Subject: Tender for linear slides, parcel printing stations

We run a national parcel service and are refitting our printing stations. Each needs an electric linear slide with its controller, to carry a print and camera head across the parcel. We expect to call off 5,000 a year and aim at no more than €650 a set. Our own staff must be able to grease the slide and change its motor with hand tools.

The slide lies level and travels 500 mm. The head weighs up to 15 kg, with its centre up to 100 mm to the side of the slide and 100 mm above the face that it is bolted to. With that load it starts at 2.5 m/s² and runs at 300 mm/s; nearly empty, it should reach 1,335 mm/s. Rated push is 56 N. Print passes must meet within 0.05 mm either way.

The slide may be 900 mm long and 100 mm wide, not counting the cable plug, and the set may weigh 7 kg without its main cable. The controller gets a 40 mm wide space on a panel. Our frames have six M5 threads in two rows 71 mm apart: at 0, 198 and 396 mm on the right, and at -168, 21 and 396 mm on the left. The head's foot, 45 mm high, leads in from the side; it has four M5 screws on 58 by 22 mm and two 5 mm pins 58 mm apart. Include at least 350 mm of guide for the head's cables, a bundle of 30 by 20 mm that mustn't bend tighter than 65 mm. Our fitters will lengthen it and fix its far end on site.

Supply is 24 V DC, 84 W. The halls are at 5 to 40 °C, with paper dust; IP20 is enough. After a power cut the slide must know its position without a search run. Our safety relay must be able to cut the motor's power alone. We need 16 inputs and 16 outputs.

**Design reasoning**

## What the head asks of the slide

Two load cases decide the sizes.

- **Start with 15 kg.** I estimate 1.25 kg for the slider, bracket and cable guide, and turning parts that count as 1.6 kg. 17.9 kg × 2.5 m/s² = 45 N, which the rated 56 N covers. I allow 12 N more for friction in guide and seals, so the nut must push with 68 N.
- **Head out to the side.** 15 × 9.81 × 0.1 m = 14.7 N m, which tries to roll the slider off its guide.

## Turning 0.25 N m into 56 N

A 42 mm stepper suits the price better than a servo motor. Run closed loop from 24 V, one 48 mm long gives about 0.2 N m continuously and 0.55 N m from rest. That is 57 N at the nut, 11 N short. The one chosen is 60 mm long and gives 0.7 N m from rest, so about 0.2 × 0.7 / 0.55 = 0.25 N m continuously.

| Drive | Push at 0.25 N m | Motor speed at 1,335 mm/s | Verdict |
|---|---|---|---|
| Ball screw, 20 mm lead | 2π × 0.25 × 0.9 / 0.020 = 71 N | 4,005 rpm | Chosen |
| Ball screw, 10 mm lead | 141 N | 8,010 rpm | Too fast |
| Toothed belt, 12 teeth of 3 mm | 2π × 0.25 × 0.95 / 0.036 = 41 N | 2,225 rpm | Too weak without a reducer |

The screw is rolled, not ground, for the price. It is 10 mm in diameter. From rest the motor pushes with 198 N.

The motor stands in line. Beside the body it would make the slide 58 + 58 = 116 mm wide, over the 100 mm limit. In line, the length is 820 mm.

## A guide 40 mm wide inside a 58 mm body

A bought miniature rail under the screw is the obvious alternative. A 12 mm one has its ball rows about 12 mm apart, so the roll moment alone loads a row with 14.7 / 0.012 = 1,225 N. Its 13 mm height also doesn't fit in the 9 mm between the base's floor and the nut.

Instead, the base is a U with a hardened rail in each inner wall, and the slider carries two matching rails. The rows are 40 mm apart: 147 / 2 + 14.7 / 0.04 = 441 N on the worse row. About 21 loaded balls share it, and each bears at 45°, so a ball sees 30 N on average. The head's foot stands 25 mm behind the slider's middle. That pitch, with the pitch and yaw of starting and stopping, loads the end balls more, which a test must settle. Each circuit holds 54 balls of 3.175 mm, which return through a bore in the slider.

The base is 626 mm long. The slider with its nut flange (81 mm), the stroke and 3 mm of overtravel at each end take 587 mm; bearings and bumpers take the other 39 mm.

## Keeping paper dust out of a slot that the slider passes through

The slider's neck rises through a 13 mm slot between the side covers. A steel strip, 20 mm wide and 0.1 mm thick, closes it. Magnets in the covers hold the strip down, and the slider lifts it 6 mm over its neck. The bends have a radius of 37 mm: 200,000 × 0.05 / 37 = 270 MPa, about half of what full-hard 301 endures.

The neck is 11.6 mm wide and joins the load pads over 48 mm. Roll stresses it to 14,700 / (48 × 11.6² / 6) = 14 MPa. The 4.7 mm thick wings beside it are weaker. The worse pad takes 14.7 / 0.031 + 147 / 2 = 548 N, 9.7 mm out from the neck: 548 × 9.7 / (48 × 4.7² / 6) = 30 MPa.

## Screw ends and motor unit

A preloaded pair of 8 × 19 × 6 mm bearings fixes the screw at the motor end. The front bearing slides in its cover, so the screw can grow.

Motor, bracket and covers form one unit. Its 32 mm spigot plugs into the bearing housing, a jaw coupling meets blind, and one M4 set screw locks it. A pin 24 mm below the axis takes the motor's reaction, 0.7 / 0.024 = 29 N. The encoder is absolute over many turns and needs no battery; 8,192 counts a turn make 0.0024 mm each.

## Head foot and cable guide

The carrier plate has the head's screw and pin pattern. An upright at its front carries a shelf, which leaves 56 mm above the carrier for the foot. The shelf holds a bought cable chain, 38 mm wide inside, with a radius of 75 mm and nine links: 414 mm. Its end bracket stops the first link at 36°, as the links stop each other. A bracket that swings to 80° would bend the cables to 46 / (2 × sin 40°) = 36 mm there.

## A controller 34 mm wide

The board is 62.4 mm wide, so it can't lie flat in a 40 mm space. It stands on edge against an extruded heat sink, which is also the controller's back. Motor power has its own terminal for the safety relay.

## How the pieces are made at 5,000 a year

| Pieces | Material | Process |
|---|---|---|
| Base, slider, side covers, motor cover, heat sink | 6063-T6 | Extruded, then milled or drilled, anodised |
| Guide rails | 100Cr6 | Milled, hardened, ground |
| Bearing housing, front cover, motor bracket | A380 | Die-cast, machined, painted |
| Mounting plate, carrier, upright, shelf | 6061-T6 | Milled from plate, anodised |
| Slider cover, end cap, cable outlet, controller case | PC-ABS V0 | Moulded |
| Ball return caps and guides, strip guides, shoes | Acetal | Moulded |
| Bumpers; end seals | TPU; NBR | Moulded |
| Dust strip | 301, full hard | Punched from coil |
| Strip retainers, seal plates | 304 | Stamped |
| Ball retainers | 304 wire | Bent |
| Bearing ring, spacer | 11SMnPb30 | Turned |
| Face sheet; board insulator | PET | Laser-cut; die-cut |
| Controller board | FR4 | Etched, parts soldered on |

Extrusion gives the long pieces a constant section, so little is left to cut. The castings have draft, 0.6 mm root radii and 0.4 mm of stock on machined faces. The plates are simple enough to mill from stock, without a casting die.

Screw, bearings, balls, coupling, motor, chain, connectors and fasteners are bought.

## Cables

Motor and encoder leads run inside the motor cover to a socket in the cable outlet. An 8.5 mm cable leads from there to the controller. None of these wires moves with the slider.

## Assembly and service

1. Fix the rails in base and slider, load the balls, fit screw and nut, and run the slider in from the front.
2. Fit the bearing housing and its bearings, then the front bearing and cover. The front cover has no pins: it centres on its bearing and is tightened with the slider at the front.
3. Clamp the coupling hub, plug in the motor unit and tighten its set screw.
4. Fit side covers, strip and slider cover, then mounting plate, carrier, bracket and chain.

To change the motor, staff unplug the cable, loosen one set screw and pull the motor unit back. The encoder comes with it, so its zero must be set again. To grease, they take off each side cover in turn and reach the slider's nipple on that side. The slider cover comes off only after the carrier, a price of the compact stack.

## Check against the brief

| Target | Verdict |
|---|---|
| 500 mm travel | Met, with 3 mm over at each end |
| 15 kg at 2.5 m/s² | To be tested: 45 N of 56 N, with 12 N more allowed for friction |
| 300 mm/s with 15 kg | To be tested, at 900 rpm |
| 1,335 mm/s nearly empty | To be tested. With the slider at the rear, the screw's free length whirls at 3,700 rpm if the nut acts as a pivot and at 5,800 rpm if it clamps. The controller holds starts and stops to 10 m/s²: full speed then begins 1.335² / 20 = 0.089 m from the end, where the free 520 mm have shrunk to 431 mm and whirl at 3,700 × (520 / 431)² = 5,390 rpm even with a pivot |
| 56 N push | Not shown yet: 71 N at the nut, less 12 N for friction in guide and seals, leaves 59 N, only 3 N over on estimated figures. That friction and the motor's push, draw and torque at 4,005 rpm are to be tested; below 56 N, a stronger motor is needed |
| Head 100 mm out and up | Met for roll by calculation: 30 MPa in the slider's wings, where 6063-T6 endures about 70 MPa, and 30 N average a ball, about 1,300 MPa of contact pressure against a usual static limit of 4,200 MPa. Pitch and yaw are to be tested |
| 0.05 mm either way | To be tested. The screw's order must first limit the nut's play, which shifts passes made in opposite directions |
| 900 × 100 mm | Met: 820 × 89 mm. With the slider at the front, the cable chain's bend reaches 26 mm further, 846 mm in all |
| 7 kg | Met by estimate, 6.2 kg |
| Controller in 40 mm | Met, 34 mm |
| Frame threads | Met, six 5.5 mm holes at the threads' places, in rows 71 mm apart |
| Head's foot and pattern | Met, 56 mm high; its screws need a short key under the shelf |
| Cable guide | Met: 414 mm, 38 × 25 mm inside for the 30 × 20 mm bundle, with a radius of 75 mm at the end bracket too. Full travel needs at least 250 + π × 75 = 486 mm, so the fitters must add two links or more |
| 24 V, 84 W | Met without the outputs' loads: the controller caps the motor's draw at 2.5 A, which with 0.5 A for the electronics makes (2.5 + 0.5) × 24 = 72 W. Uncapped, peaks of 4.2 A would take 101 W. An electronic fuse trips at 3 A; a 5 A melting one would need 10 A for 5 s from the supply. Quick starts may suffer, so the ramps must be set by the measured draw. The outputs' fuses let through 1 A more, 96 W in all; if the same supply feeds them, they must be held to 0.5 A together |
| 5 to 40 °C | To be tested, with the brake resistors' heat in the case |
| Dust, IP20 | To be tested |
| Position after a power cut | Met once the encoder's order names its range: it must tell 506 / 20 = 25.3 turns apart |
| Motor power cut alone | Met: motor and control power come in on separate poles |
| 16 inputs, 16 outputs | Met, on 32 of the header's 40 poles |
| Grease and motor change with hand tools | Met: a cross-head screwdriver and grease gun, and a 2 mm hex key for the motor. How staff set the encoder's zero must still be laid down |
| €650 | Not costed, so quotes for 5,000 a year are needed before release; the rolled screw, the stepper and the extruded base serve it |

There is no brake, and the screw can be driven backwards. The slide must therefore stay level.

design.py (build123d, millimetres) builds the pieces and their assembly, and ends with product, the parts list, where each made piece names the folder of its shop programs. Its other words: bodies: what moves as one, the first standing still; joins: how the copies of a body hold; joints: a tree, each at 0 in the pose drawn; stops: copies that meet at the end of a range; couples: gears, screws, belts and cables; cables: drawn only; order: each copy with the way it comes from, and how far; show: about six seconds of the product at work; beside: lies by the product; bends: pressed aside as the other moves; in_place: wound, tied or threaded where it sits; carries: the load of its use; yearly: how many are made in a year; spec: the ratings, loads, sizes and flows of such a product; drives: what moves each axis; tools: tool points with their payload; unit: two parts of one bought reducer or screw. Part 1 of 3:

FILE: design.py
"""Electric ball-screw slider, 500 mm stroke, on its mounting plate, with chain bracket, cable chain and controller."""

import math

from build123d import *


# x runs across the body and y along it, from the motor end of the base. Sizes that end in _H are heights above the base's underside.
LEFT, RIGHT, BACK, FORTH, DOWN, UP = (-1, 0, 0), (1, 0, 0), (0, -1, 0), (0, 1, 0), (0, 0, -1), (0, 0, 1)
SIDES = (-1, 1)
PITCH = {2: 0.4, 2.5: 0.45, 3: 0.5, 4: 0.7, 5: 0.8}  # ISO metric coarse threads
CLEAR = {2: 2.4, 2.5: 2.9, 3: 3.4, 4: 4.5, 5: 5.5}  # their clearance holes
SUNK = 2.24  # ISO 10642 head, in diameters
LEAD_IN, BORE_LEAD_IN = 0.3, 0.5
FLOOR_GAP = 0.5  # between a pressed piece and the floor of its hole
TIGHT = 0.03  # a reamed hole is so much smaller than the pin or ball that is pressed into it

# The axis
BODY_W = 58
BASE_L = 626
TOP_H = 48.5  # top of the side covers
SLIDER_H = 59.5  # top of the slider's pads
AXIS_H = 30  # screw and motor
STROKE = 500
OVERTRAVEL = 3  # to the bumper at each end
LEAD = 20
SLIDER_Y = 565  # the slider's middle, at the front end of its stroke

# Ball guide
BALL_D = 3.175
BALL_COUNT = 54  # in each circuit
TRACK_R, TRACK_PLAY = 1.65, 0.01  # gothic arch, touching at 45 degrees; the ball grade is picked to take up the play
TRACK_OFFSET = (TRACK_R - BALL_D / 2 - TRACK_PLAY) * math.sqrt(0.5)
ROW_X, ROW_H = 20, 14.5
TURN_R = 4
RETURN_X, RETURN_D, RETURN_CORE = ROW_X - 2 * TURN_R, 3.5, 3.2
RAIL_T, RAIL_W, RAIL_BEVEL = 3, 5.8, 0.8
RAIL_GAP = 0.5  # from a rail's face to the middle of the balls
BASE_RAIL_SHORT, SLIDER_RAIL_SHORT = 1, 0.1  # at each end, so that the end castings seat on the base and the caps on the slider
FLARE_D, FLARE_L = 3.6, 3  # each track opens out at its ends, wider than the caps' ball way
WIRE_D, WIRE_X, WIRE_R = 0.6, 2, 0.9  # the wire that keeps the loaded balls in the slider: diameter, distance from the row, bends
WIRE_WAY_D, WIRE_WAY_X = 1.5, 1.8  # its groove in the base's rail
WIRE_LEG, WIRE_SUNK, WIRE_HOLE_D = 3.5, 1, 1  # its legs lie in the caps' ends, and its tips stand in the seals and their plates
BOND = 0.05  # glue line
SEAT_STOCK = 0.4  # extruded on the rail seats, the base's seating face and the slider's pads
RIB_RISE, SEAT_PLAY = 0.3, 0.02  # the ribs beside the base's seats, and the rail's play, before they are rolled down
CAP_L, CAP_W, CAP_X = 8, 7.6, (0.5, 20.2)
CAP_TIP_W, CAP_TIP_X = 4.8, 7  # caps, seals and plates narrow toward the middle, to pass under the bearing noses
TONGUE_D = 2.7  # the cap's scoop, which runs in the base's track
CAP_SCREWS_X, CAP_TAP = (3.4, 7.4), 5.4  # M2
CAP_PILOTS = [(CAP_SCREWS_X[0], 4), (RETURN_X, 5.5)]  # x, diameter: a collar round the inner screw, and a spigot in the return bore's mouth
CAP_PILOT_L, CAP_SEAT_L, CAP_GRIP, MOUTH = 1.5, 1.6, 0.06, 0.2
GUIDE_R, GUIDE_L = TURN_R - RETURN_D / 2, 5
GUIDE_GATE, GATE_ROOM = (1.2, 0.8), 0.55  # the gate on the guide's end, and the room that the cap leaves round its vestige
SEAL_T, SEAL_PLATE_T, SEAL_HOLE_D, LIP_D = 1, 0.6, 2.2, 3.6
STAND_W, STAND_L = 3.8, 0.8  # the cap's boss, on which the seal plate stops with the seal squeezed by a fifth

# Base
FLOOR_H, GUTTER_H, GUTTER_W = 9.5, 7.2, 12
LIP_X, LIP_H = 19, 19.3
LEDGE_H, WALL_X, WALL_H = 24, 27, 27  # rebate for the side covers
RELIEF_X, RELIEF_H, FOOT_BEVEL = (19, 24), 0.5, 0.6
FOOT_X, FOOT_PITCH = 13, 100
FOOT_TAPS = [(s * FOOT_X, 40 + k * FOOT_PITCH) for k in range(6) for s in SIDES]
FOOT_BORES = [(x, y - 15) for x, y in FOOT_TAPS]
FOOT_BORE = (8, 4.5)  # counterbores for M4, from inside
FOOT_DOWELS = [(0, FOOT_TAPS[0][1]), (0, FOOT_TAPS[-1][1])]
FOOT_DOWEL = (4, 5)  # diameter, depth
FOOT_SLOT_Y, FOOT_SLOT_L = FOOT_TAPS[-1][1] - 20, 6
END_SCREWS = [(s * x, h) for x, h in ((23, 21.5), (19, 6)) for s in SIDES]  # M4
END_TAP = 11
END_DOWELS = [(s * 11, 5) for s in SIDES]
PIN_D, PIN_DEPTH = 3, 4.5
PIN_TIGHT, PIN_FREE = PIN_D - TIGHT, PIN_D + 0.03  # reamed holes

# Slider but for its cover
SLIDER_L = 76
SLIDER_FOOT_H, SLIDER_STEP_H, SLIDER_X = 10.2, 18.8, 18.3
SHOULDER_H, NECK_H, NECK_X = 40.5, 45, 5.8
WING_H, WING_X, WING_TOP_H = 49.3, 21, 56.5
CHANNEL_X, CHANNEL_H, CHANNEL_L, CHANNEL_R = 10.6, 54, 48, 4
NECK_TOP_H, NECK_R = 48, 2  # the radius is under the wings
PAD_L = 59
PAD_TAPS = [(s * 15.5, t * 25) for s in SIDES for t in SIDES]  # M5
PAD_DOWELS = [(s * 16, 0) for s in SIDES]
PAD_DOWEL = (5, 6)
HOOD_SCREWS, HOOD_TAP = [(s * 16, t * 34) for s in SIDES for t in SIDES], 5  # M2
SCREW_WAY_D = 13
RAMP_SCREWS, RAMP_TAP = [(0, s * 28.5) for s in SIDES], 3.8  # M2
NIPPLE_Y, NIPPLE_H, NIPPLE_D, NIPPLE_L = 18, 31, 3.5, 3  # above the base's wall, behind the side cover
GREASE_D, GREASE_X, GREASE_TOP_H = 2, 10, 30
HOOD_W, HOOD_L, HOOD_H, HOOD_WALL = 50, 110, 49.1, 2  # the slider cover
HOOD_R, HOOD_EDGE = 6, 3.5

# Ball screw and its bearings
SCREW_D = 10
GROOVE_D, GROOVE_DEPTH, GROOVE_STARTS = 5.8, 0.85, 2  # the ball tracks, as cut square to the axis
THREAD_TURNS, THREAD_CHAMFER = 30, 0.7
NUT_D, NUT_L = 23, 34
NUT_SEAT_D = NUT_D  # H7: it centres the nut
FLANGE_W, FLANGE_T = 33, 5
NUT_SCREWS, NUT_TAP = [(s * 13.5, AXIS_H + t * 6) for s in SIDES for t in SIDES], 6.5  # M3
NUT_SEAT_L = NUT_L - FLANGE_T + 1
FIXED_BEARING, FRONT_BEARING = (8, 19, 6), (6, 15, 5)  # 719/8 and 696: bore, outside, width
SHOULDER_Y = 13  # the screw's shoulder on the fixed bearings
FRONT_SHOULDER_Y = BASE_L - 3
THREAD_START = FRONT_SHOULDER_Y - THREAD_TURNS * LEAD  # the tracks run out through the front shoulder, where the nut goes on
PAIR_Y = SHOULDER_Y - 2 * FIXED_BEARING[2]
RING_D, RING_PITCH, RING_L, RING_BORE = 22, 1, 8, 12.6
THREAD_Y = (PAIR_Y - RING_L - 0.5, PAIR_Y - 1.5)
RING_PINS, RING_PIN = 17, (2, 3)  # for a pin spanner: distance; diameter, depth
RING_CHAMFERS = (0.8, 0.6)  # at the thread's start and end
RING_NOSE = (18.8, 2.5)  # diameter, length: it bears on the outer ring only
SPACER_D, SPACER_BORE, SPACER_L = 11.5, FIXED_BEARING[0] + 0.03, 8.5
LOCK_NUT_Y = PAIR_Y - SPACER_L
DRIVE_END_D, DRIVE_END_Y = 6, -20.5
BUMPER_D, BUMPER_BORE, BUMPER_L, BUMPER_SEAT = 20, 11, 8.5, 2.5
BUMPER_RING_D, BUMPER_BEAD = BUMPER_D + 0.5, (0.9, 1.8)  # the bead that grips in the seat
REAR_STOP_Y = SLIDER_Y - STROKE - OVERTRAVEL - SLIDER_L / 2
FRONT_STOP_Y = SLIDER_Y + OVERTRAVEL + SLIDER_L / 2 + FLANGE_T
NOSE_D = 23.5
HUB_D, HUB_L, JAW_L, COUPLING_Y = 20, 8, 8, -25
HUB_SCREW_X = 6.3

# Side covers and dust strip
COVER_T, COVER_SIDE_T, COVER_R = 2.4, 1.8, 4
COVER_GAP = 0.2
SLOT_X, SLOT_R = 6.5, 0.9  # the slot's upper edges are rounded to clear the slider's neck
MAGNET_X, MAGNET_W, MAGNET_T = 8.7, 2, 1
COVER_SCREW_X, COVER_SCREW_Y = 15, 4.5
LUG_W, LUG_L, LUG_T = 6, 9, 6  # what the side covers are screwed to
STRIP_W, STRIP_T = 20, 0.1
STRIP_RISE, STRIP_CREST, STRIP_ANGLE, STRIP_LAND = 6, 24, 23, 0.2  # its way through the slider: two arcs and a short straight at each end
STRIP_SLOPE = math.radians(STRIP_ANGLE)
STRIP_R = (STRIP_RISE - STRIP_LAND * math.sin(STRIP_SLOPE)) / (2 - 2 * math.cos(STRIP_SLOPE))
STRIP_RAMP = 2 * STRIP_R * math.sin(STRIP_SLOPE) + STRIP_LAND * math.cos(STRIP_SLOPE)
STRIP_TAIL, STRIP_TAKE_UP = 8, 1.6  # its front holes are slots, to set the slack
RAMP_Y, RAMP_WALL, RAMP_FLOOR = (CHANNEL_L / 2 + 0.2, 41), 1.8, 2  # the strip guides
RAMP_WEB_Y = 32  # the wall between a guide's screw pocket and its hollow nose
SHOE_Y, SHOE_WALL, SHOE_R = (41, 51), 2, 1.5  # the shoes that lay the strip down again
SHOE_SEAT, SHOE_GRIP = (1.5, 3), 0.04  # wall and depth where a shoe grips its collar under the slider cover; interference a side
COLLAR_WALL, COLLAR_L = 1.2, 2.5
RETAINER_W, RETAINER_L, RETAINER_T = 33, 8, 1
RETAINER_SCREW_X, RETAINER_Y, RETAINER_TAP = 5.5, 4.2, 5.7
RETAINER_PILOT_X, RETAINER_PILOT_D = 13.5, 2.4
RECESS_W, RECESS_L = 34.5, 9.5
SEAT_H = TOP_H  # the strip lies level from end to end

# Die castings
STOCK = 0.4  # on machined faces
ROOT_R = 0.6  # in inside corners
END_FOOT_H = 0.4
FRONT_T, FRONT_DOME, FRONT_EDGE = 10, 1, 2
FRONT_WALL, FRONT_RIM = 3.5, 2.8
FRONT_BORE = (8, 4)  # counterbores: diameter, metal under the head
HOUSING_L, HOUSING_WALL = 31, 5
MOTOR_TOP_H, MOTOR_FOOT_H, MOTOR_R = 57, 1, 3.5
SWEEP_L = 21  # the housing's top rises over this length
SET_SCREW_Y, SET_SCREW_L = -24, 10
SPIGOT_D, SPIGOT_L = 32, 12
SOCKET_D = SPIGOT_D - 1  # room round the lock nut
CLOCK_H = 6  # dowel between housing and motor bracket
BRACKET_T, BRACKET_PAD, BRACKET_FLOOR = 6, 16, 4
RIB_W = (6, 8)  # under the coupling's tube, and over it round the set screw

# Motor unit. The motor is a NEMA 17 frame
MOTOR_S, MOTOR_L, MOTOR_PITCH, PILOT_D, PILOT_L = 42.3, 60, 31, 22, 2
MOTOR_BELLS = (8, 9)
SHAFT_D, SHAFT_L, FLAT_L, MOTOR_TAP, ROTOR_D = 5, 24, 15, 4.5, 26
MOTOR_Y = -HOUSING_L - BRACKET_T - BRACKET_PAD
MOTOR_SCREWS = [(s * MOTOR_PITCH / 2, AXIS_H + t * MOTOR_PITCH / 2) for s in SIDES for t in SIDES]
ENCODER_D, ENCODER_L = 38, 22
SLEEVE_L, SLEEVE_WALL = 112, 1.8  # the motor cover
SLEEVE_Y = -HOUSING_L - BRACKET_T
PORTS = [(s * 24.5, h) for s in SIDES for h in (MOTOR_FOOT_H + 4.5, MOTOR_TOP_H - 4.5)]  # M3
PORT_TAP = 9
END_CAP_L, PLASTIC_WALL = 6, 2
END_CAP_Y = SLEEVE_Y - SLEEVE_L
OUTLET_W, OUTLET_L, OUTLET_T = 30, 24, 40
OUTLET_Y = END_CAP_Y - END_CAP_L
OUTLET_SCREWS = [(s * 11.6, AXIS_H - s * 16.6) for s in SIDES]
OUTLET_BOSS_L = 16
INLET_L, INLET_T, INLET_X = 17, 24, (7, 20)  # the socket in the outlet's right side
PLUG_L, PLUG_T, PLUG_X = 12, 17, (12, 22.5)
PLUG_GRIP = 0.02  # of a plug in its socket, a side
BOOT_AT, BOOT_ANGLE, BOOT_L, RELIEF_L = (29, OUTLET_Y - 13), 38, 26, 15
CABLE_D = 8.5

# Mounting plate and chain bracket
PLATE_T, PLATE_W, PLATE_Y = 10, 89, (3, 641)
NOTCH_X, NOTCH_Y = -32, (253, 454)
PLATE_HOLE_X, PLATE_HOLE_D = 35.5, 5.5
PLATE_HOLES = [(PLATE_HOLE_X, y) for y in (183, 381, 579)] + [(-PLATE_HOLE_X, y) for y in (15, 204, 579)]
M5_BORE = (9.5, 5.4)
PLATE_DOWEL, CARRIER_DOWEL = (FOOT_DOWEL[0] - TIGHT, 6), (PAD_DOWEL[0] - TIGHT, 6.5)  # diameter, depth
CARRIER_PIN_L = 12
DIAMOND_LAND, DIAMOND_ANGLE, DIAMOND_PLAY = 1.5, 60, 0.01  # the second pin's head: its lands, the angle between its flanks, g6
PLATE_DOWELS = [FOOT_DOWELS[0], (0, FOOT_SLOT_Y)]  # one for a hole of the base, one for its slot
ARM_W, ARM_T = 76, 10
CARRIER_Y = (-42, 34)  # from the slider's middle
LOAD_X, LOAD_Y, LOAD_PITCH, LOAD_DOWEL_D = 29, -25, 22, 5  # the load's four M5 and two H7 holes in the carrier plate
UPRIGHT_T, WAIST_W, WAIST_R = 76, 32, 5
ARM_SCREWS_X, ARM_TAP = (-30.5, 0, 30.5), 12  # M4
SHELF_L = 153

# Cable chain, 25 x 38 inside, bend radius 75
LINK_PITCH, LINK_W, LINK_T, LINK_INSIDE = 46, 54, 35, 38
LINK_PIN_D, LINK_PLAY, BAR_T = 10, 0.2, 3.5
CHAIN_Y = 594  # its first pivot
CHAIN_TURNS = (34, 34, 34, 30, 30, 30, 28, 25, 24)
ANCHOR_L, ANCHOR_FLOOR, ANCHOR_STOP = 100, 4, 36  # the end bracket, and the degrees at which it stops the first link
ANCHOR_SCREWS = [(s * 10, -66) for s in SIDES]  # M5, from the first pivot

# Controller; it lies on its back, z from there
CONTROLLER_AT = (-80.7, 353)
CASE_W, CASE_L, CASE_TOP, CASE_WALL = 28.4, 157, 69.5, 1.8
CHEEK_W, CHEEK_L, CHEEK_TOP = 32.6, 147, 66
CASE_DRAFT = 0.5
SHEET_W, SHEET_L, SHEET_T = 26.4, 154, 0.3
SINK_L, SINK_T, SINK_HALF, FIN_L = 175, 3, 15, 132
FIN_X, FIN_TOP = (9.4, 11.2), 48
TAB_HOLE_D, TAB_Y = 4.2, 83.5
BOARD_X, BOARD_T, BOARD_L, BOARD_Z = 7.1, 1.6, 146, (4.5, 66.9)
PARTS_X = BOARD_X - BOARD_T  # the board's parts side
INSULATOR_T = 0.3  # between board and heat sink
RIDGE_X = BOARD_X + INSULATOR_T
BOARD_SCREWS = [(y, z) for y in (-61, 61) for z in (8.5, 44.5)]  # M3
CASE_SCREWS, CASE_TAP = [(y, 8.5) for y in (-45, 45)], 4.5  # M2
DRIVER_AT, THERMAL_PAD = (-46, 26), (36, 20)  # the H-bridges
PORT_AXIS = 6.5  # a right-angle mini-DIN's axis over its board
PORT_TABS, PORT_TAB_D = [(-6.75, 5.5), (0, 4.7), (6.75, 5.5)], 2.2  # its shell's tabs: beside the axis, behind the mouth
# What stands in the face: x, y, width, length
FACE = {"header": (0.5, 47.3, 10, 44.6), "address": (1.3, 16, 8.4, 8.4), "mode": (3, 7.3, 5, 5), "port": (PARTS_X - PORT_AXIS, -3.2, 12, 12),
        "socket": (0.2, -25, 10.6, 26), "terminal": (0.7, -57.5, 9.6, 30), "release": (-7.2, -68, 2.2, 7)}
# Those that are soldered to the board: z of the mouth; the body's length, height over the board and depth; the first row of pins behind the mouth
ANGLED = {"header": (76, 44.6, 10, 20, 13), "address": (70, 8.4, 8.4, 11, 7), "mode": (68.5, 5, 5, 9.5, 5.5), "socket": (72, 26, 10.6, 12.5, 9),
          "port": (67.3, 14, 13, 12.8, 8.5),  # mini-DIN 8, shielded
          "terminal": (69.5, 29.4, 7.25, 9.2, 8)}  # MC 1,5/8-G-3,5
HEADER_TOP, ADDRESS_TOP, MODE_TOP, PORT_TOP, SOCKET_TOP = (ANGLED[name][0] for name in ("header", "address", "mode", "port", "socket"))
HEADER_PITCH, HEADER_COLUMNS = 1.27, 20  # half-pitch ribbon header, two rows
RELEASE_PADS_AT = (-29, 39)  # y, z: where the brake release switch's leads plug into the board
LEAD_PITCH = 4
PAD_ROOM, TAIL_ROOM = 1, 1.5  # in the insulator: round the thermal pad, and round the switch lead header's tails, which are clipped to 1.2
LEAD_HEADER, LEAD_PLUG = (7.9, 4.5, 6), (6.8, 3.4, 8)  # length, width, height above the board
LAMP_X, LAMPS_Y, LAMP = 8, (21.5, 25.2, 28.9, 32.6, 68.7), (1.8, 2.4)
SPARE_LAMPS = [(-9.6, -29 + 3.7 * k) for k in (-1, 0, 1)]  # windows that this version leaves unlit
WINDOW_PLAY = 0.25
LOUVRES = [15 + 4 * k for k in range(11)]
TERMINAL_PITCH, TERMINAL_POLES = 3.5, 8


def across(y):
    """The plane of a cross-section at y: sketch x is x, sketch y is height."""
    return Plane.XZ.offset(-y)


def mirrored(half):
    """A whole outline from its right half, given from the bottom up."""
    return half + [(-p[0], *p[1:]) for p in half[::-1]]


def oblong(x0, x1, y0, y1, r=0, top_r=None):
    """Corners of a rectangle, with their radii."""
    top_r = r if top_r is None else top_r
    return [(x0, y0, r), (x1, y0, r), (x1, y1, top_r), (x0, y1, top_r)]


def figure(corners):
    """A sketch from corners (x, y) or (x, y, radius)."""
    with BuildSketch() as sketch:
        with BuildLine():
            FilletPolyline([p[:2] for p in corners], radius=[p[2] if len(p) > 2 else 0 for p in corners], close=True)
        make_face()
    face = sketch.face()
    return face if face.normal_at().Z > 0 else -face


def prism(plane, corners, amount, way, taper=0, mode=Mode.ADD):
    """Extrudes an outline on a plane along way, drawn in by taper degrees."""
    face = plane * (corners if isinstance(corners, Face) else figure(corners))
    face = face if face.normal_at().dot(Vector(way)) > 0 else -face
    return extrude(face, amount, taper=taper, mode=mode)


def hollow(plane, corners, depth, way, taper, r):
    """The room that a core leaves: a drafted prism, rounded at its floor."""
    room = prism(plane, corners, depth, way, taper, Mode.PRIVATE).solid()
    return room.fillet(r, room.faces().sort_by(Axis((0, 0, 0), way))[-1].edges())


def block(x0, x1, y0, y1, z0, z1, mode=Mode.ADD):
    add(Solid.make_box(x1 - x0, y1 - y0, z1 - z0, Plane((x0, y0, z0))), mode=mode)


def turned(points, way, profile, mode=Mode.ADD):
    """Revolves a profile of (diameter, depth) about way, at each point."""
    corners = [(0, 0, profile[0][1]), *((d / 2, 0, z) for d, z in profile), (0, 0, profile[-1][1])]
    solid = Solid.revolve(Face(Wire.make_polygon(corners)), 360, Axis.Z)
    add([Plane(p, z_dir=way) * solid for p in points], mode=mode)


def holes(points, way, d, depth, lead=0, bore=None):
    """Holes from each point along way, with a lead-in chamfer or a counterbore (diameter, depth)."""
    mouth = [(bore[0], 0), bore, (d, bore[1])] if bore else [(d + 2 * lead, 0), (d, lead)] if lead else [(d, 0)]
    turned(points, way, [*mouth, (d, depth)], Mode.SUBTRACT)


def tapped(points, way, m, depth):
    """Blind threads, with the tap drill's run-out under them."""
    core, run = m - PITCH[m], 2 * PITCH[m]
    turned(points, way, [(m, 0), (m, depth), (core, depth), (core, depth + run)], Mode.SUBTRACT)


def at_y(y, points):
    return [(x, y, h) for x, h in points]


def at_z(z, points):
    return [(x, y, z) for x, y in points]


def at_x(x, points):
    return [(x, y, z) for y, z in points]


def on_axis(y):
    return [(0, y, AXIS_H)]


# ---------------------------------------------------------------- base and guide


RAIL_SECTION = mirrored([(RAIL_W / 2, 0), (RAIL_W / 2, RAIL_T - RAIL_BEVEL), (RAIL_W / 2 - RAIL_BEVEL, RAIL_T)])


RAIL_FACE_X = ROW_X + RAIL_GAP
CLOSED_SEAT = [(RAIL_FACE_X + RAIL_T - t, ROW_H + w) for w, t in RAIL_SECTION[2::-1] + RAIL_SECTION[:2:-1]]


def open_seat(stock=0):
    """A rail seat of the base before its two ribs are rolled down on the rail's bevels."""
    half, rib = (RAIL_W + SEAT_PLAY) / 2, RAIL_BEVEL**2 / 2 / RIB_RISE
    upper = [(0, half + rib), (-RIB_RISE, half + rib), (-RIB_RISE, half - stock), (RAIL_T - stock, half - stock)]
    return [(RAIL_FACE_X + t, ROW_H + s * w) for s in (1, -1) for t, w in upper[::s]]


def base_section(seat=CLOSED_SEAT, stock=0):
    """The extrusion, with stock on its seating face."""
    half = BODY_W / 2
    return mirrored([(RELIEF_X[0] - stock, -stock), (RELIEF_X[0] + RELIEF_H, RELIEF_H), (RELIEF_X[1] - RELIEF_H, RELIEF_H), (RELIEF_X[1] + stock, -stock), (half - FOOT_BEVEL - stock, -stock), (half, FOOT_BEVEL),
                     (half, LEDGE_H, 0.5), (WALL_X, LEDGE_H), (WALL_X, WALL_H, 0.8), (LIP_X, WALL_H, 1), (LIP_X, LIP_H, 0.5), (RAIL_FACE_X, LIP_H), *seat,
                     (RAIL_FACE_X, FLOOR_H), (GUTTER_W / 2 + 1, FLOOR_H, 1), (GUTTER_W / 2, GUTTER_H, 1)])


def make_base(seat=CLOSED_SEAT):
    with BuildPart() as base:
        prism(across(0), base_section(seat), BASE_L, FORTH)
        # Seating face: M5 pairs at 100 pitch, two 4 H7 holes and a slot
        holes(at_z(0, FOOT_TAPS), UP, 5, FLOOR_H)
        holes(at_z(FLOOR_H, FOOT_BORES), DOWN, CLEAR[4], FLOOR_H, bore=FOOT_BORE)
        holes(at_z(0, FOOT_DOWELS), UP, *FOOT_DOWEL, lead=LEAD_IN)
        with BuildSketch():
            with Locations((0, FOOT_SLOT_Y)):
                SlotOverall(FOOT_SLOT_L, FOOT_DOWEL[0], rotation=90)
        extrude(amount=FOOT_DOWEL[1], mode=Mode.SUBTRACT)
        tapped(at_y(0, END_SCREWS), FORTH, 4, END_TAP)
        tapped(at_y(BASE_L, END_SCREWS), BACK, 4, END_TAP)
        holes(at_y(0, END_DOWELS), FORTH, PIN_TIGHT, PIN_DEPTH, lead=LEAD_IN)
    return base.part


TRACK_Z = RAIL_T + RAIL_GAP  # the middle of the balls, over a rail's back
BASE_RAIL_L, SLIDER_RAIL_L = BASE_L - 2 * BASE_RAIL_SHORT, SLIDER_L - 2 * SLIDER_RAIL_SHORT


def rail(length, wire_way=False):
    """A hardened strip along y, its back on z = 0 and its ball track on top."""
    with BuildSketch() as track:
        for s, mode in zip(SIDES, (Mode.ADD, Mode.INTERSECT)):
            with Locations((s * TRACK_OFFSET, TRACK_Z + TRACK_OFFSET)):
                Circle(TRACK_R, mode=mode)
        if wire_way:
            with Locations((0, TRACK_Z - WIRE_WAY_X)):
                Circle(WIRE_WAY_D / 2)
    arch = track.face()
    with BuildPart() as strip:
        with BuildSketch(Plane.XZ):
            add(figure(RAIL_SECTION))
            add(arch, mode=Mode.SUBTRACT)
        extrude(amount=length / 2, both=True)
        for s in SIDES:
            turned([(0, s * length / 2, TRACK_Z)], (0, -s, 0), [(FLARE_D, 0), (BALL_D, FLARE_L)], Mode.SUBTRACT)
    return strip.part


def make_base_rail():
    return rail(BASE_RAIL_L, wire_way=True)


def make_slider_rail():
    return rail(SLIDER_RAIL_L)


def slider_seat(stock=0):
    """A rail bears on its seat's floor and upper flank; the glue line is under it."""
    face = ROW_X - RAIL_GAP
    floor, low, high = face - RAIL_T + stock, ROW_H - RAIL_W / 2 - BOND + stock, ROW_H + RAIL_W / 2 - stock
    return [(face, low), (floor, low), (floor, high), (face, high)]


def slider_section(stock=0):
    face = ROW_X - RAIL_GAP
    return mirrored([(face, SLIDER_FOOT_H, 0.5), *slider_seat(stock), (face, SLIDER_STEP_H, 0.5), (SLIDER_X, SLIDER_STEP_H, 0.5),
                     (SLIDER_X, SHOULDER_H, 2), (NECK_X, NECK_H, 1), (NECK_X, WING_H, NECK_R), (WING_X, WING_H, 0.5), (WING_X, SLIDER_H + stock, 0.4 if stock else 0),
                     (CHANNEL_X, SLIDER_H + stock, 0.4 if stock else 0), (CHANNEL_X, CHANNEL_H, 0.4)])


def make_slider():
    end = SLIDER_L / 2
    with BuildPart() as slider:
        prism(across(-end), slider_section(), SLIDER_L, FORTH)
        for s in SIDES:
            # Seats of the slider cover beyond the pads, and of the strip guides
            block(-WING_X, WING_X, *sorted((s * PAD_L / 2, s * end)), WING_TOP_H, SLIDER_H, Mode.SUBTRACT)
            prism(Plane.XY.offset(NECK_TOP_H), oblong(-CHANNEL_X, CHANNEL_X, s * CHANNEL_L / 2, s * (end + 6), CHANNEL_R), SLIDER_H - NECK_TOP_H, UP, mode=Mode.SUBTRACT)
            tapped(at_y(s * end, [(t * x, ROW_H) for x in CAP_SCREWS_X for t in SIDES]), (0, -s, 0), 2, CAP_TAP)
            for x, d in CAP_PILOTS:
                holes(at_y(s * end, [(t * x, ROW_H) for t in SIDES]), (0, -s, 0), d, CAP_SEAT_L)
            holes(at_y(s * (end - CAP_SEAT_L), [(t * RETURN_X, ROW_H) for t in SIDES]), (0, -s, 0), RETURN_D, end, lead=MOUTH)
            # Grease goes from the nipple to the nut, and down to the return bore
            holes([(s * SLIDER_X, NIPPLE_Y, NIPPLE_H)], (-s, 0, 0), NIPPLE_D, NIPPLE_L + FLOOR_GAP, lead=LEAD_IN)
            holes([(s * SLIDER_X, NIPPLE_Y, NIPPLE_H)], (-s, 0, 0), GREASE_D, SLIDER_X - GREASE_X)
            turned([(s * RETURN_X, NIPPLE_Y, 0)], UP, [(GREASE_D - TIGHT, SLIDER_FOOT_H), (GREASE_D - TIGHT, GREASE_TOP_H), (0.4, GREASE_TOP_H + 0.5)], Mode.SUBTRACT)
        turned(on_axis(end), BACK, [(NUT_SEAT_D + 2 * BORE_LEAD_IN, 0), (NUT_SEAT_D, BORE_LEAD_IN), (NUT_SEAT_D, NUT_SEAT_L), (SCREW_WAY_D, NUT_SEAT_L), (SCREW_WAY_D, SLIDER_L)], Mode.SUBTRACT)
        tapped(at_y(end, NUT_SCREWS), BACK, 3, NUT_TAP)
        # Load face: four M5 on 50 x 31 and two 5 H7
        holes(at_z(SLIDER_H, PAD_TAPS), DOWN, 5, SLIDER_H - WING_H)
        holes(at_z(SLIDER_H, PAD_DOWELS), DOWN, *PAD_DOWEL, lead=LEAD_IN)
        tapped(at_z(WING_TOP_H, HOOD_SCREWS), DOWN, 2, HOOD_TAP)
        tapped(at_z(NECK_TOP_H, RAMP_SCREWS), DOWN, 2, RAMP_TAP)
    return slider.part


# The caps, guides and seals have their origin at the middle of the balls' turn
TURN_X = ROW_X - TURN_R
CAP_HOLES = [(x - TURN_X, 0) for x in CAP_SCREWS_X]
CAP_OUTLINE = [(x - TURN_X, s * w / 2, r) for s in SIDES for x, w, r in [(CAP_X[0], CAP_TIP_W, 1), (CAP_TIP_X, CAP_W, 4), (CAP_X[1], CAP_W, 1)][::-s]]
WIRE_HOLE = (TURN_R + WIRE_X - WIRE_LEG, 0)
CAP_STACK = CAP_L + STAND_L + SEAL_PLATE_T
GUIDE_TAB_W = 3


def stand_outline(play=0):
    r = STAND_W / 2 + play
    return oblong(CAP_HOLES[0][0] - r, CAP_HOLES[1][0] + r, -r, r, r - 0.2)


def cap_pilot(x, d):
    turned([(x - TURN_X, 0, 0)], BACK, [(d, 0), (d, CAP_PILOT_L - MOUTH), (d - 2 * MOUTH, CAP_PILOT_L)])


def make_return_cap():
    way = RETURN_D - 0.01
    with BuildPart() as cap:
        prism(across(0), CAP_OUTLINE, CAP_L, FORTH, taper=1)
        prism(across(CAP_L), stand_outline(), STAND_L, FORTH)
        turned([(TURN_R, 0, 0)], FORTH, [(TONGUE_D, 0), (TONGUE_D, CAP_L)])
        with BuildSketch(Plane.XZ):  # the balls' way round
            with Locations((TURN_R, 0)):
                Circle(RETURN_D / 2)
            Rectangle(TURN_R, way, align=(Align.MIN, Align.CENTER))
        revolve(axis=Axis.Z, mode=Mode.SUBTRACT)
        Cylinder(GUIDE_R + BOND, GUIDE_L + 2 * BOND, mode=Mode.SUBTRACT)
        half, deep = GUIDE_GATE[0] / 2 + GATE_ROOM, GUIDE_GATE[1] + GATE_ROOM  # the pocket for the guide's gate
        block(-half, half, 0, deep, 0, GUIDE_L / 2 + GATE_ROOM, Mode.SUBTRACT)
        for x, d in CAP_PILOTS:
            cap_pilot(x, d + CAP_GRIP)
        # The spigot is open toward the guide, whose tab closes it
        holes([(-TURN_R, 0, 0)], BACK, RETURN_D, CAP_PILOT_L)
        block(-TURN_R, 0, -CAP_PILOT_L, 0, -way / 2, way / 2, Mode.SUBTRACT)
        block(-GUIDE_R - BOND, 0, -CAP_PILOT_L, 0, -CAP_W / 2, CAP_W / 2, Mode.SUBTRACT)
        turned(at_y(0, CAP_HOLES), FORTH, [(2.3, -CAP_PILOT_L), (2.15, CAP_L + STAND_L)], Mode.SUBTRACT)
        slot = WIRE_HOLE_D / 2
        block(WIRE_HOLE[0] - slot, TURN_R + TONGUE_D, CAP_L - WIRE_SUNK - WIRE_D / 2 - 0.1, CAP_L, -slot, slot, Mode.SUBTRACT)
    return cap.part


def make_return_guide():
    x, d = CAP_PILOTS[1]
    with BuildPart() as guide:
        cap_pilot(x, d - BOND)
        block(-GUIDE_R, 0, -CAP_PILOT_L, 0, -GUIDE_TAB_W / 2, GUIDE_TAB_W / 2, Mode.INTERSECT)
        with BuildSketch(Plane.XY.offset(-GUIDE_L / 2)):
            Circle(GUIDE_R)
            split(bisect_by=Plane.XZ, keep=Keep.BOTTOM)
        extrude(amount=GUIDE_L)
    return guide.part


def make_end_seal():
    with BuildPart() as seal:
        prism(across(0), CAP_OUTLINE, SEAL_T, FORTH)
        # The lips that are pressed into the base's track and into the wire's groove
        turned([(TURN_R, 0, 0)], FORTH, [(LIP_D, 0), (LIP_D, 0.4), (TONGUE_D, SEAL_T)])
        turned([(TURN_R + WIRE_WAY_X, 0, 0)], FORTH, [(WIRE_WAY_D + 0.2, 0), (WIRE_WAY_D + 0.2, 0.4), (WIRE_WAY_D - 0.3, SEAL_T)])
        prism(across(0), stand_outline(0.1), SEAL_T, FORTH, mode=Mode.SUBTRACT)
        holes(at_y(0, [WIRE_HOLE]), FORTH, WIRE_HOLE_D, SEAL_T)
    return seal.part


def make_seal_plate():
    with BuildPart() as plate:
        prism(Plane.XY, CAP_OUTLINE, SEAL_PLATE_T, UP)
        holes(at_z(0, CAP_HOLES), UP, SEAL_HOLE_D, SEAL_PLATE_T)
        holes(at_z(0, [WIRE_HOLE]), UP, WIRE_HOLE_D, SEAL_PLATE_T)
    return plate.part


WIRE_Y = (SLIDER_L / 2 + CAP_L - WIRE_SUNK, SLIDER_L / 2 + CAP_STACK + 0.6)  # its legs and its tips


def make_ball_retainer():
    """A wire along the loaded row, whose middle is the origin."""
    (leg, tip), hook = WIRE_Y, WIRE_X - WIRE_LEG
    with BuildPart() as wire:
        with BuildLine():
            FilletPolyline((hook, -tip), (hook, -leg), (WIRE_X, -leg), (WIRE_X, leg), (hook, leg), (hook, tip), radius=WIRE_R)
        with BuildSketch(across(-tip)):
            with Locations((hook, 0)):
                Circle(WIRE_D / 2)
        sweep()
    return wire.part


def ball_places(side):
    """One closed circuit: along the rails, round a cap, back through the slider and round the other cap."""
    half, places = SLIDER_L + math.pi * TURN_R, []
    for k in range(BALL_COUNT):
        lap, run = divmod(k * 2 * half / BALL_COUNT, half)
        turn, flip = max(run - SLIDER_L, 0) / TURN_R, 1 - 2 * lap
        x, y = TURN_R * math.cos(turn), min(run, SLIDER_L) - SLIDER_L / 2 + TURN_R * math.sin(turn)
        places.append(Pos(side * (TURN_X + flip * x), flip * y, ROW_H))
    return places


# ---------------------------------------------------------------- covers and dust strip


def side_cover_section():
    half, under, groove = BODY_W / 2, TOP_H - COVER_T, MAGNET_W / 2 + BOND
    return [(SLOT_X, under, 0.4), (half - COVER_SIDE_T, under, 2), (half - COVER_SIDE_T, LEDGE_H + COVER_GAP, 0.4), (half, LEDGE_H + COVER_GAP, 0.5), (half, TOP_H, COVER_R),
            (MAGNET_X + groove, TOP_H), (MAGNET_X + groove, TOP_H - MAGNET_T - BOND), (MAGNET_X - groove, TOP_H - MAGNET_T - BOND), (MAGNET_X - groove, TOP_H), (SLOT_X, TOP_H, SLOT_R)]


COVER_L = BASE_L - 2 * COVER_GAP
COVER_HOLES = [(COVER_SCREW_X, s * (BASE_L / 2 - COVER_SCREW_Y)) for s in SIDES]


def make_side_cover():
    with BuildPart() as cover:
        prism(across(-COVER_L / 2), side_cover_section(), COVER_L, FORTH)
        holes(at_z(TOP_H, COVER_HOLES), DOWN, CLEAR[3], COVER_T)
    return cover.part


def make_magnet_strip():
    with BuildPart() as magnet:
        Box(MAGNET_W, COVER_L, MAGNET_T, align=(Align.CENTER, Align.CENTER, Align.MAX))
    return magnet.part


STRIP_HOLES, STRIP_SLOTS = ([(s * RETAINER_SCREW_X, y) for s in SIDES] for y in (-RETAINER_Y, BASE_L + RETAINER_Y))


def make_dust_strip():
    """A flat strip, rolled full hard with round edges, as it lies sprung over the slider's guides and under its shoes."""
    crest = STRIP_CREST + STRIP_R * math.tan(STRIP_SLOPE / 2)
    foot, mid = crest + STRIP_RISE / math.tan(STRIP_SLOPE), STRIP_T / 2
    with BuildPart() as strip:
        with BuildSketch(Plane.YZ):
            with BuildLine():
                wave = [(SLIDER_Y + y, mid + z) for y, z in ((-foot, 0), (-crest, STRIP_RISE), (crest, STRIP_RISE), (foot, 0))]
                FilletPolyline((-STRIP_TAIL, mid), *wave, (BASE_L + STRIP_TAIL, mid), radius=STRIP_R)
                offset(amount=mid, kind=Kind.INTERSECTION)
            make_face()
            with Locations((BASE_L / 2, 0)):
                Rectangle(BASE_L + 2 * STRIP_TAIL, 4 * STRIP_RISE, mode=Mode.INTERSECT)
        extrude(amount=STRIP_W / 2, both=True)
        holes(at_z(0, STRIP_HOLES), UP, CLEAR[3], STRIP_T)
        with BuildSketch():
            with Locations(*STRIP_SLOTS):
                SlotCenterToCenter(STRIP_TAKE_UP, CLEAR[3], rotation=90)
        extrude(amount=STRIP_T, mode=Mode.SUBTRACT)
    return strip.part


RETAINER_OUTLINE = oblong(-RETAINER_W / 2, RETAINER_W / 2, -RETAINER_L / 2, RETAINER_L / 2, 0.8, 2.5)


def make_strip_retainer():
    with BuildPart() as retainer:
        prism(Plane.XY, RETAINER_OUTLINE, RETAINER_T, UP)
        holes([(s * RETAINER_SCREW_X, 0, 0) for s in SIDES], UP, CLEAR[3], RETAINER_T)
        holes([(s * RETAINER_PILOT_X, 0, 0) for s in SIDES], UP, RETAINER_PILOT_D, RETAINER_T)
    return retainer.part


def ramp_body(wall):
    """The strip guide's outside, or with wall the room inside it."""
    radius, start = STRIP_R - STRIP_T - wall, RAMP_WEB_Y + wall / 2 if wall else RAMP_Y[0]
    with BuildPart() as body:
        prism(Plane.XY.offset(NECK_TOP_H), oblong(wall - NECK_X, NECK_X - wall, start, RAMP_Y[1] - wall, 1 if wall else 1.5), 2 * STRIP_RISE, UP, taper=1)
        turned([(-STRIP_W / 2, STRIP_CREST, TOP_H + STRIP_RISE - STRIP_R + STRIP_T / 2)], RIGHT, [(2 * radius, 0), (2 * radius, STRIP_W)], Mode.INTERSECT)
    return body.part


def make_strip_guide():
    outside, room = ramp_body(0), ramp_body(RAMP_WALL)
    with BuildPart() as guide:
        add(outside)
        add(room, mode=Mode.SUBTRACT)
        pocket = oblong(RAMP_WALL - NECK_X, NECK_X - RAMP_WALL, RAMP_Y[0] + RAMP_WALL, RAMP_WEB_Y - RAMP_WALL / 2, 1)
        prism(Plane.XY.offset(NECK_TOP_H + RAMP_FLOOR), pocket, 2 * STRIP_RISE, UP, taper=-1, mode=Mode.SUBTRACT)
        holes(at_z(NECK_TOP_H, RAMP_SCREWS[1:]), UP, CLEAR[2], RAMP_FLOOR)
    return guide.part


def shoe_outline(wall):
    return oblong(wall - STRIP_W / 2, STRIP_W / 2 - wall, SHOE_Y[0] + wall, SHOE_Y[1] - wall, max(2.5 - wall, 0.5))


def shoe_body(wall):
    """The hold-down shoe's outside, or with wall the room inside it. Its sole follows the strip's lower bend."""
    radius = STRIP_R - STRIP_T - wall
    with BuildPart() as body:
        prism(Plane.XY.offset(WING_TOP_H), shoe_outline(wall), WING_TOP_H - TOP_H, DOWN, taper=1)
        turned([(-STRIP_W, STRIP_CREST + STRIP_RAMP, TOP_H + STRIP_T / 2 + STRIP_R)], RIGHT, [(2 * radius, 0), (2 * radius, 2 * STRIP_W)], Mode.INTERSECT)
        fillet(body.faces().sort_by(Axis.Z)[0].edges(), 0.3 if wall else SHOE_R)
    return body.part


def make_strip_shoe():
    outside, room = shoe_body(0), shoe_body(SHOE_WALL)
    with BuildPart() as shoe:
        add(outside)
        add(room, mode=Mode.SUBTRACT)
        prism(Plane.XY.offset(WING_TOP_H), shoe_outline(SHOE_SEAT[0]), SHOE_SEAT[1], DOWN, mode=Mode.SUBTRACT)
    return shoe.part


def shoe_collar():
    ceiling = Plane.XY.offset(WING_TOP_H)
    with BuildPart() as collar:
        prism(ceiling, shoe_outline(SHOE_SEAT[0] - SHOE_GRIP), COLLAR_L, DOWN)
        chamfer(collar.edges().group_by(Axis.Z)[0], LEAD_IN)
        prism(ceiling, shoe_outline(SHOE_SEAT[0] + COLLAR_WALL), COLLAR_L, DOWN, taper=-1, mode=Mode.SUBTRACT)
    return collar.part


HOOD_TOP_H = WING_TOP_H + HOOD_WALL
HOOD_WINDOWS = [oblong(*sorted((s * (CHANNEL_X - 0.2), s * (WING_X + 0.2))), -PAD_L / 2 - 0.3, PAD_L / 2 + 0.3, 0.4) for s in SIDES]


def hood_body(wall):
    with BuildPart() as body:
        prism(Plane.XY.offset(HOOD_H), oblong(wall - HOOD_W / 2, HOOD_W / 2 - wall, wall - HOOD_L / 2, HOOD_L / 2 - wall, HOOD_R - wall), HOOD_TOP_H - HOOD_H - wall, UP, taper=2)
        fillet(body.edges().group_by(Axis.Z)[-1], HOOD_EDGE - wall)
    return body.part


def hood_notches():
    """The side covers' screws pass under its ends."""
    return [prism(across(-HOOD_L / 2), oblong(s * COVER_SCREW_X - 4, s * COVER_SCREW_X + 4, HOOD_H - 2, HOOD_H + 1.2, 1), HOOD_L, FORTH) for s in SIDES]


def make_slider_cover():
    outside, room, notches, collar = hood_body(0), hood_body(HOOD_WALL), hood_notches(), shoe_collar()
    with BuildPart() as cover:
        add(outside)
        add(room, mode=Mode.SUBTRACT)
        for window in HOOD_WINDOWS:
            prism(Plane.XY.offset(WING_TOP_H - 0.5), window, 2 * HOOD_WALL, UP, mode=Mode.SUBTRACT)
        add(notches, mode=Mode.SUBTRACT)
        with PolarLocations(0, 2):
            add(collar)
        holes(at_z(HOOD_TOP_H, HOOD_SCREWS), DOWN, CLEAR[2], HOOD_WALL, lead=(2 * SUNK - CLEAR[2]) / 2)
    return cover.part


# ---------------------------------------------------------------- die-cast ends

MOTOR_OUTLINE = oblong(-BODY_W / 2, BODY_W / 2, MOTOR_FOOT_H, MOTOR_TOP_H, MOTOR_R)
JOINT_PAD = mirrored([(28, 1.6, 2), (28, WALL_H, 1), (LIP_X, WALL_H, 1), (LIP_X, FLOOR_H, 2)])  # where a casting meets the base
LUG_H = TOP_H - COVER_T
REAR_NOSE_L = REAR_STOP_Y - BUMPER_L + BUMPER_SEAT
FRONT_NOSE_L = BASE_L - FRONT_STOP_Y - BUMPER_L + BUMPER_SEAT


def base_side(way, nose):
    """What both end castings have toward the base: the joint face's stock, the bearing nose and the lugs for the side covers."""
    prism(across(0), JOINT_PAD, STOCK, way)
    root = NOSE_D + nose / 20
    turned(on_axis(0), way, [(root + 2 * ROOT_R, 0), (root + 0.6 * ROOT_R, 0.3 * ROOT_R), (root, ROOT_R), (NOSE_D, nose)])
    for s in SIDES:
        prism(across(0), oblong(s * COVER_SCREW_X - LUG_W / 2, s * COVER_SCREW_X + LUG_W / 2, LUG_H - LUG_T, LUG_H + STOCK, 1), LUG_L, way, taper=1.5)


def base_side_cuts(y):
    """Machines that side; y is 1 if it faces forward."""
    prism(across(0), JOINT_PAD, STOCK, (0, y, 0), mode=Mode.SUBTRACT)
    for s in SIDES:
        block(s * COVER_SCREW_X - LUG_W, s * COVER_SCREW_X + LUG_W, *sorted((0, y * LUG_L)), LUG_H, TOP_H, Mode.SUBTRACT)
    holes([(s * COVER_SCREW_X, y * COVER_SCREW_Y, LUG_H) for s in SIDES], DOWN, 3, LUG_T)


def recess(y):
    """The strip retainer's seat, which runs from the joint face along y."""
    return oblong(-RECESS_W / 2, RECESS_W / 2, -y * 4, y * RECESS_L, 3.2)


def front_pockets():
    """The coring between rim, bearing tube, screw bosses and lugs."""
    with BuildSketch() as pocket:
        add(figure(oblong(FRONT_RIM - BODY_W / 2, BODY_W / 2 - FRONT_RIM, END_FOOT_H + FRONT_RIM, TOP_H - 2.2)))
        with Locations((0, AXIS_H)):
            Circle(NOSE_D / 2 + 0.4, mode=Mode.SUBTRACT)
        for x, h in END_SCREWS:
            with Locations((x, h)):
                Circle(FRONT_BORE[0] / 2 + 2, mode=Mode.SUBTRACT)
        for s in SIDES:
            add(figure(oblong(*sorted((s * 19, s * BODY_W / 2)), 0, 8)), mode=Mode.SUBTRACT)
            add(figure(oblong(s * COVER_SCREW_X - LUG_W / 2, s * COVER_SCREW_X + LUG_W / 2, LUG_H - LUG_T, TOP_H)), mode=Mode.SUBTRACT)
            add(figure(oblong(s * RETAINER_SCREW_X - 2.6, s * RETAINER_SCREW_X + 2.6, AXIS_H, TOP_H)), mode=Mode.SUBTRACT)
        fillet(pocket.vertices(), 0.9)
    return pocket.faces()

def front_cover_casting():
    dome, pockets = (BODY_W / 2) ** 2 / (2 * FRONT_DOME), front_pockets()
    with BuildPart() as cover:
        prism(across(0), oblong(-BODY_W / 2, BODY_W / 2, END_FOOT_H, TOP_H + STOCK, 3, COVER_R), FRONT_T + 1, FORTH, taper=1.5)
        turned([(0, FRONT_T - dome, 0)], UP, [(2 * dome, 0), (2 * dome, SLIDER_H)], Mode.INTERSECT)
        fillet(cover.faces().sort_by(Axis.Y)[-1].edges(), FRONT_EDGE)
        base_side(BACK, FRONT_NOSE_L)
        for pocket in pockets:
            add(hollow(across(-STOCK), pocket, FRONT_T - FRONT_WALL + STOCK, FORTH, 3, 0.5), mode=Mode.SUBTRACT)
        head, under = FRONT_BORE
        turned(at_y(0, END_SCREWS), FORTH, [(CLEAR[4], -STOCK), (CLEAR[4] + 0.4, under), (head - 0.3, under), (head + 0.3, FRONT_T)], Mode.SUBTRACT)
        for x, h in END_SCREWS[:2]:  # the upper counterbores run out at the sides
            prism(across(under), oblong(*sorted((x, math.copysign(BODY_W / 2 + 1, x))), h - head / 2 + 0.2, h + head / 2 - 0.2), FRONT_T - under, FORTH, taper=-2.5, mode=Mode.SUBTRACT)
        turned(on_axis(-FRONT_NOSE_L), FORTH, [(FRONT_BEARING[1] - 0.6, 0), (FRONT_BEARING[1] - 1.6, FRONT_NOSE_L + FRONT_T - 4)], Mode.SUBTRACT)
    return cover.part


FRONT_SEAT_D, FRONT_BORE_L = FRONT_BEARING[1] + 0.02, FRONT_NOSE_L + FRONT_T - 3.6  # the outer ring slides in it


def make_front_cover():
    casting = front_cover_casting()
    with BuildPart() as cover:
        add(casting)
        base_side_cuts(-1)
        d = FRONT_SEAT_D
        turned(on_axis(-FRONT_NOSE_L), FORTH, [(BUMPER_D + 2 * LEAD_IN, 0), (BUMPER_D, LEAD_IN), (BUMPER_D, BUMPER_SEAT), (d + 2 * LEAD_IN, BUMPER_SEAT), (d, BUMPER_SEAT + LEAD_IN), (d, FRONT_BORE_L)], Mode.SUBTRACT)
        block(-RECESS_W / 2, RECESS_W / 2, 0, FRONT_T, SEAT_H, SEAT_H + 1, Mode.SUBTRACT)
        tapped([(s * RETAINER_SCREW_X, RETAINER_Y, SEAT_H) for s in SIDES], DOWN, 3, RETAINER_TAP)
    return cover.part


HOUSING_DRAFT = 1
HOUSING_CORES = [(MOTOR_TOP_H - 2.8, 13), (TOP_H + 3.5, 19), (TOP_H - 2.7, HOUSING_L + STOCK - HOUSING_WALL)]  # top and depth of each step under the sweep


def housing_pockets(top):
    """The coring round the coupling's tube, between a rib above and a rib below."""
    with BuildSketch() as pocket:
        add(figure(oblong(-26.6, 26.6, 3.2, top)))
        with Locations((0, AXIS_H)):
            Circle(SPIGOT_D / 2 + 2.4, mode=Mode.SUBTRACT)
        for w, (low, high) in zip(RIB_W, ((0, AXIS_H), (AXIS_H, SLIDER_H))):
            add(figure(oblong(-w / 2, w / 2, low, high)), mode=Mode.SUBTRACT)
        fillet(pocket.vertices(), 2)
    return pocket.faces()


def housing_hump():
    """The top that sweeps up from the side covers to the motor cover."""
    rise, back = MOTOR_TOP_H - TOP_H, -HOUSING_L - STOCK
    with BuildPart() as hump:
        prism(across(back), MOTOR_OUTLINE, HOUSING_L + STOCK, FORTH, taper=HOUSING_DRAFT)
        with BuildSketch(Plane.YZ):
            with BuildLine():
                arc = TangentArc((-SWEEP_L - 3, MOTOR_TOP_H + 0.1), (0.5, TOP_H - 0.8), tangent=(1, -0.03))
                Polyline(arc @ 1, (0.5, TOP_H + 2 * rise), (-SWEEP_L - 3, TOP_H + 2 * rise), arc @ 0)
            make_face()
        extrude(amount=BODY_W, both=True, mode=Mode.SUBTRACT)
        for s in SIDES:  # its shoulders curve in toward the retainer
            corner = Solid.make_box(BODY_W / 2, HOUSING_L, 3 * rise, Plane((min(s * 8, s * (8 + BODY_W / 2)), -SWEEP_L, TOP_H - rise)))
            add(corner - Solid.make_cone(25.5, 18.6, 3 * rise, Plane((s * 8, -SWEEP_L - 0.5, TOP_H - rise))), mode=Mode.SUBTRACT)
    return hump.part


def housing_casting():
    hump, back = housing_hump(), -HOUSING_L - STOCK
    pockets = [(pocket, depth) for top, depth in HOUSING_CORES for pocket in housing_pockets(top)]
    with BuildPart() as housing:
        prism(across(back), oblong(-BODY_W / 2, BODY_W / 2, MOTOR_FOOT_H, TOP_H + 0.8, MOTOR_R, COVER_R + 0.5), HOUSING_L + STOCK, FORTH, taper=HOUSING_DRAFT)
        add(hump)
        base_side(FORTH, REAR_NOSE_L)
        for pocket, depth in pockets:
            add(hollow(across(back), pocket, depth, FORTH, 2, 0.8), mode=Mode.SUBTRACT)
        prism(across(0), oblong(1 - RECESS_W / 2, RECESS_W / 2 - 1, SEAT_H + STOCK, SLIDER_H, 0.4), RECESS_L - 1.2, BACK, taper=0.8, mode=Mode.SUBTRACT)
        cored = [(SPIGOT_D - 0.8, back), (SPIGOT_D - 1.7, SPIGOT_L - HOUSING_L), (SOCKET_D - 1.2, THREAD_Y[0] - STOCK), (RING_D - 1.6, THREAD_Y[0] - STOCK), (RING_D - 2.2, PAIR_Y),
                 (FIXED_BEARING[1] - 0.6, PAIR_Y), (FIXED_BEARING[1] - 1.4, SHOULDER_Y - STOCK), (BUMPER_BORE, SHOULDER_Y - STOCK), (BUMPER_BORE - 0.5, REAR_NOSE_L)]
        turned(on_axis(0), FORTH, cored, Mode.SUBTRACT)
    return housing.part


RELIEF_D, RELIEF_DEPTH, THROAT_D = 16, 0.7, 11.6
KEY_HOLE = (-HUB_SCREW_X, COUPLING_Y + (JAW_L + HUB_L) / 2, 4)  # x, y, diameter: for the coupling's clamp screw
SPOT_D, SPOT_Y = 7.5, 0.5 - HOUSING_WALL  # seats of the screw heads
SPIGOT_END_Y, SEAT_MOUTH_Y = SPIGOT_L + FLOOR_GAP - HOUSING_L, PAIR_Y + 0.5


def make_bearing_housing():
    casting, seat = housing_casting(), FIXED_BEARING[1]
    with BuildPart() as housing:
        add(casting)
        block(-BODY_W, BODY_W, -HOUSING_L - 1, -HOUSING_L, -1, SLIDER_H, Mode.SUBTRACT)
        base_side_cuts(1)
        bore = [(SPIGOT_D + 2 * BORE_LEAD_IN, -HOUSING_L), (SPIGOT_D, BORE_LEAD_IN - HOUSING_L), (SPIGOT_D, SPIGOT_END_Y), (SOCKET_D, SPIGOT_END_Y), (SOCKET_D, THREAD_Y[0]), (RING_D, THREAD_Y[0]), (RING_D, THREAD_Y[1]),
                (RING_D - RING_PITCH, THREAD_Y[1]), (RING_D - RING_PITCH, SEAT_MOUTH_Y), (seat + 2 * LEAD_IN, SEAT_MOUTH_Y), (seat, SEAT_MOUTH_Y + LEAD_IN), (seat, SHOULDER_Y), (RELIEF_D, SHOULDER_Y), (RELIEF_D, SHOULDER_Y + RELIEF_DEPTH),
                (THROAT_D, SHOULDER_Y + RELIEF_DEPTH), (THROAT_D, REAR_NOSE_L - BUMPER_SEAT), (BUMPER_D, REAR_NOSE_L - BUMPER_SEAT), (BUMPER_D, REAR_NOSE_L - LEAD_IN), (BUMPER_D + 2 * LEAD_IN, REAR_NOSE_L)]
        turned(on_axis(0), FORTH, bore, Mode.SUBTRACT)
        holes(at_y(-HOUSING_L, END_SCREWS), FORTH, CLEAR[4], HOUSING_L, bore=(SPOT_D, HOUSING_L + SPOT_Y))
        holes(at_y(0, END_DOWELS), BACK, PIN_FREE, HOUSING_WALL + 1)
        holes([(0, -HOUSING_L, CLOCK_H)], FORTH, PIN_TIGHT, PIN_DEPTH, lead=LEAD_IN)
        prism(Plane.XY.offset(SEAT_H), recess(-1), 10, UP, mode=Mode.SUBTRACT)
        tapped([(s * RETAINER_SCREW_X, -RETAINER_Y, SEAT_H) for s in SIDES], DOWN, 3, RETAINER_TAP)
        holes([(0, SET_SCREW_Y, MOTOR_TOP_H)], DOWN, 4, MOTOR_TOP_H - AXIS_H, lead=BORE_LEAD_IN)
        holes([(*KEY_HOLE[:2], 0)], UP, KEY_HOLE[2], AXIS_H)
    return housing.part


def make_bearing_ring():
    with BuildPart() as ring:
        (nose, length), (start, end) = RING_NOSE, RING_CHAMFERS
        turned([(0, 0, 0)], UP, [(nose, 0), (nose, length - start), (RING_D - 2 * start, length - start), (RING_D, length), (RING_D, RING_L - end), (RING_D - 2 * end, RING_L)])
        holes([(0, 0, 0)], UP, RING_BORE, RING_L)
        holes([(s * RING_PINS / 2, 0, RING_L) for s in SIDES], DOWN, *RING_PIN)
    return ring.part


def make_bearing_spacer():
    with BuildPart() as spacer:
        Cylinder(SPACER_D / 2, SPACER_L, align=(Align.CENTER, Align.CENTER, Align.MIN))
        Hole(SPACER_BORE / 2)
        chamfer(spacer.edges().filter_by(GeomType.CIRCLE), LEAD_IN)
    return spacer.part


def make_bumper():
    with BuildPart() as bumper:
        turned([(0, 0, 0)], UP, [(BUMPER_D - 0.8, 0), (BUMPER_RING_D, BUMPER_BEAD[0]), (BUMPER_RING_D, BUMPER_BEAD[1]), (BUMPER_D, BUMPER_SEAT), (BUMPER_D - 1, BUMPER_L - 1), (BUMPER_D - 3, BUMPER_L)])
        turned([(0, 0, 0)], UP, [(BUMPER_BORE + 0.5, 0), (BUMPER_BORE, BUMPER_L)], Mode.SUBTRACT)
    return bumper.part


# ---------------------------------------------------------------- motor unit

PORT_BORE = (6, 3.3)
BRACKET_ROOM = oblong(-20.6, 20.6, AXIS_H - 20.6, AXIS_H + 20.6, 7.5)
SET_SEAT = (4.2, 1)  # the set screw's seat in the spigot
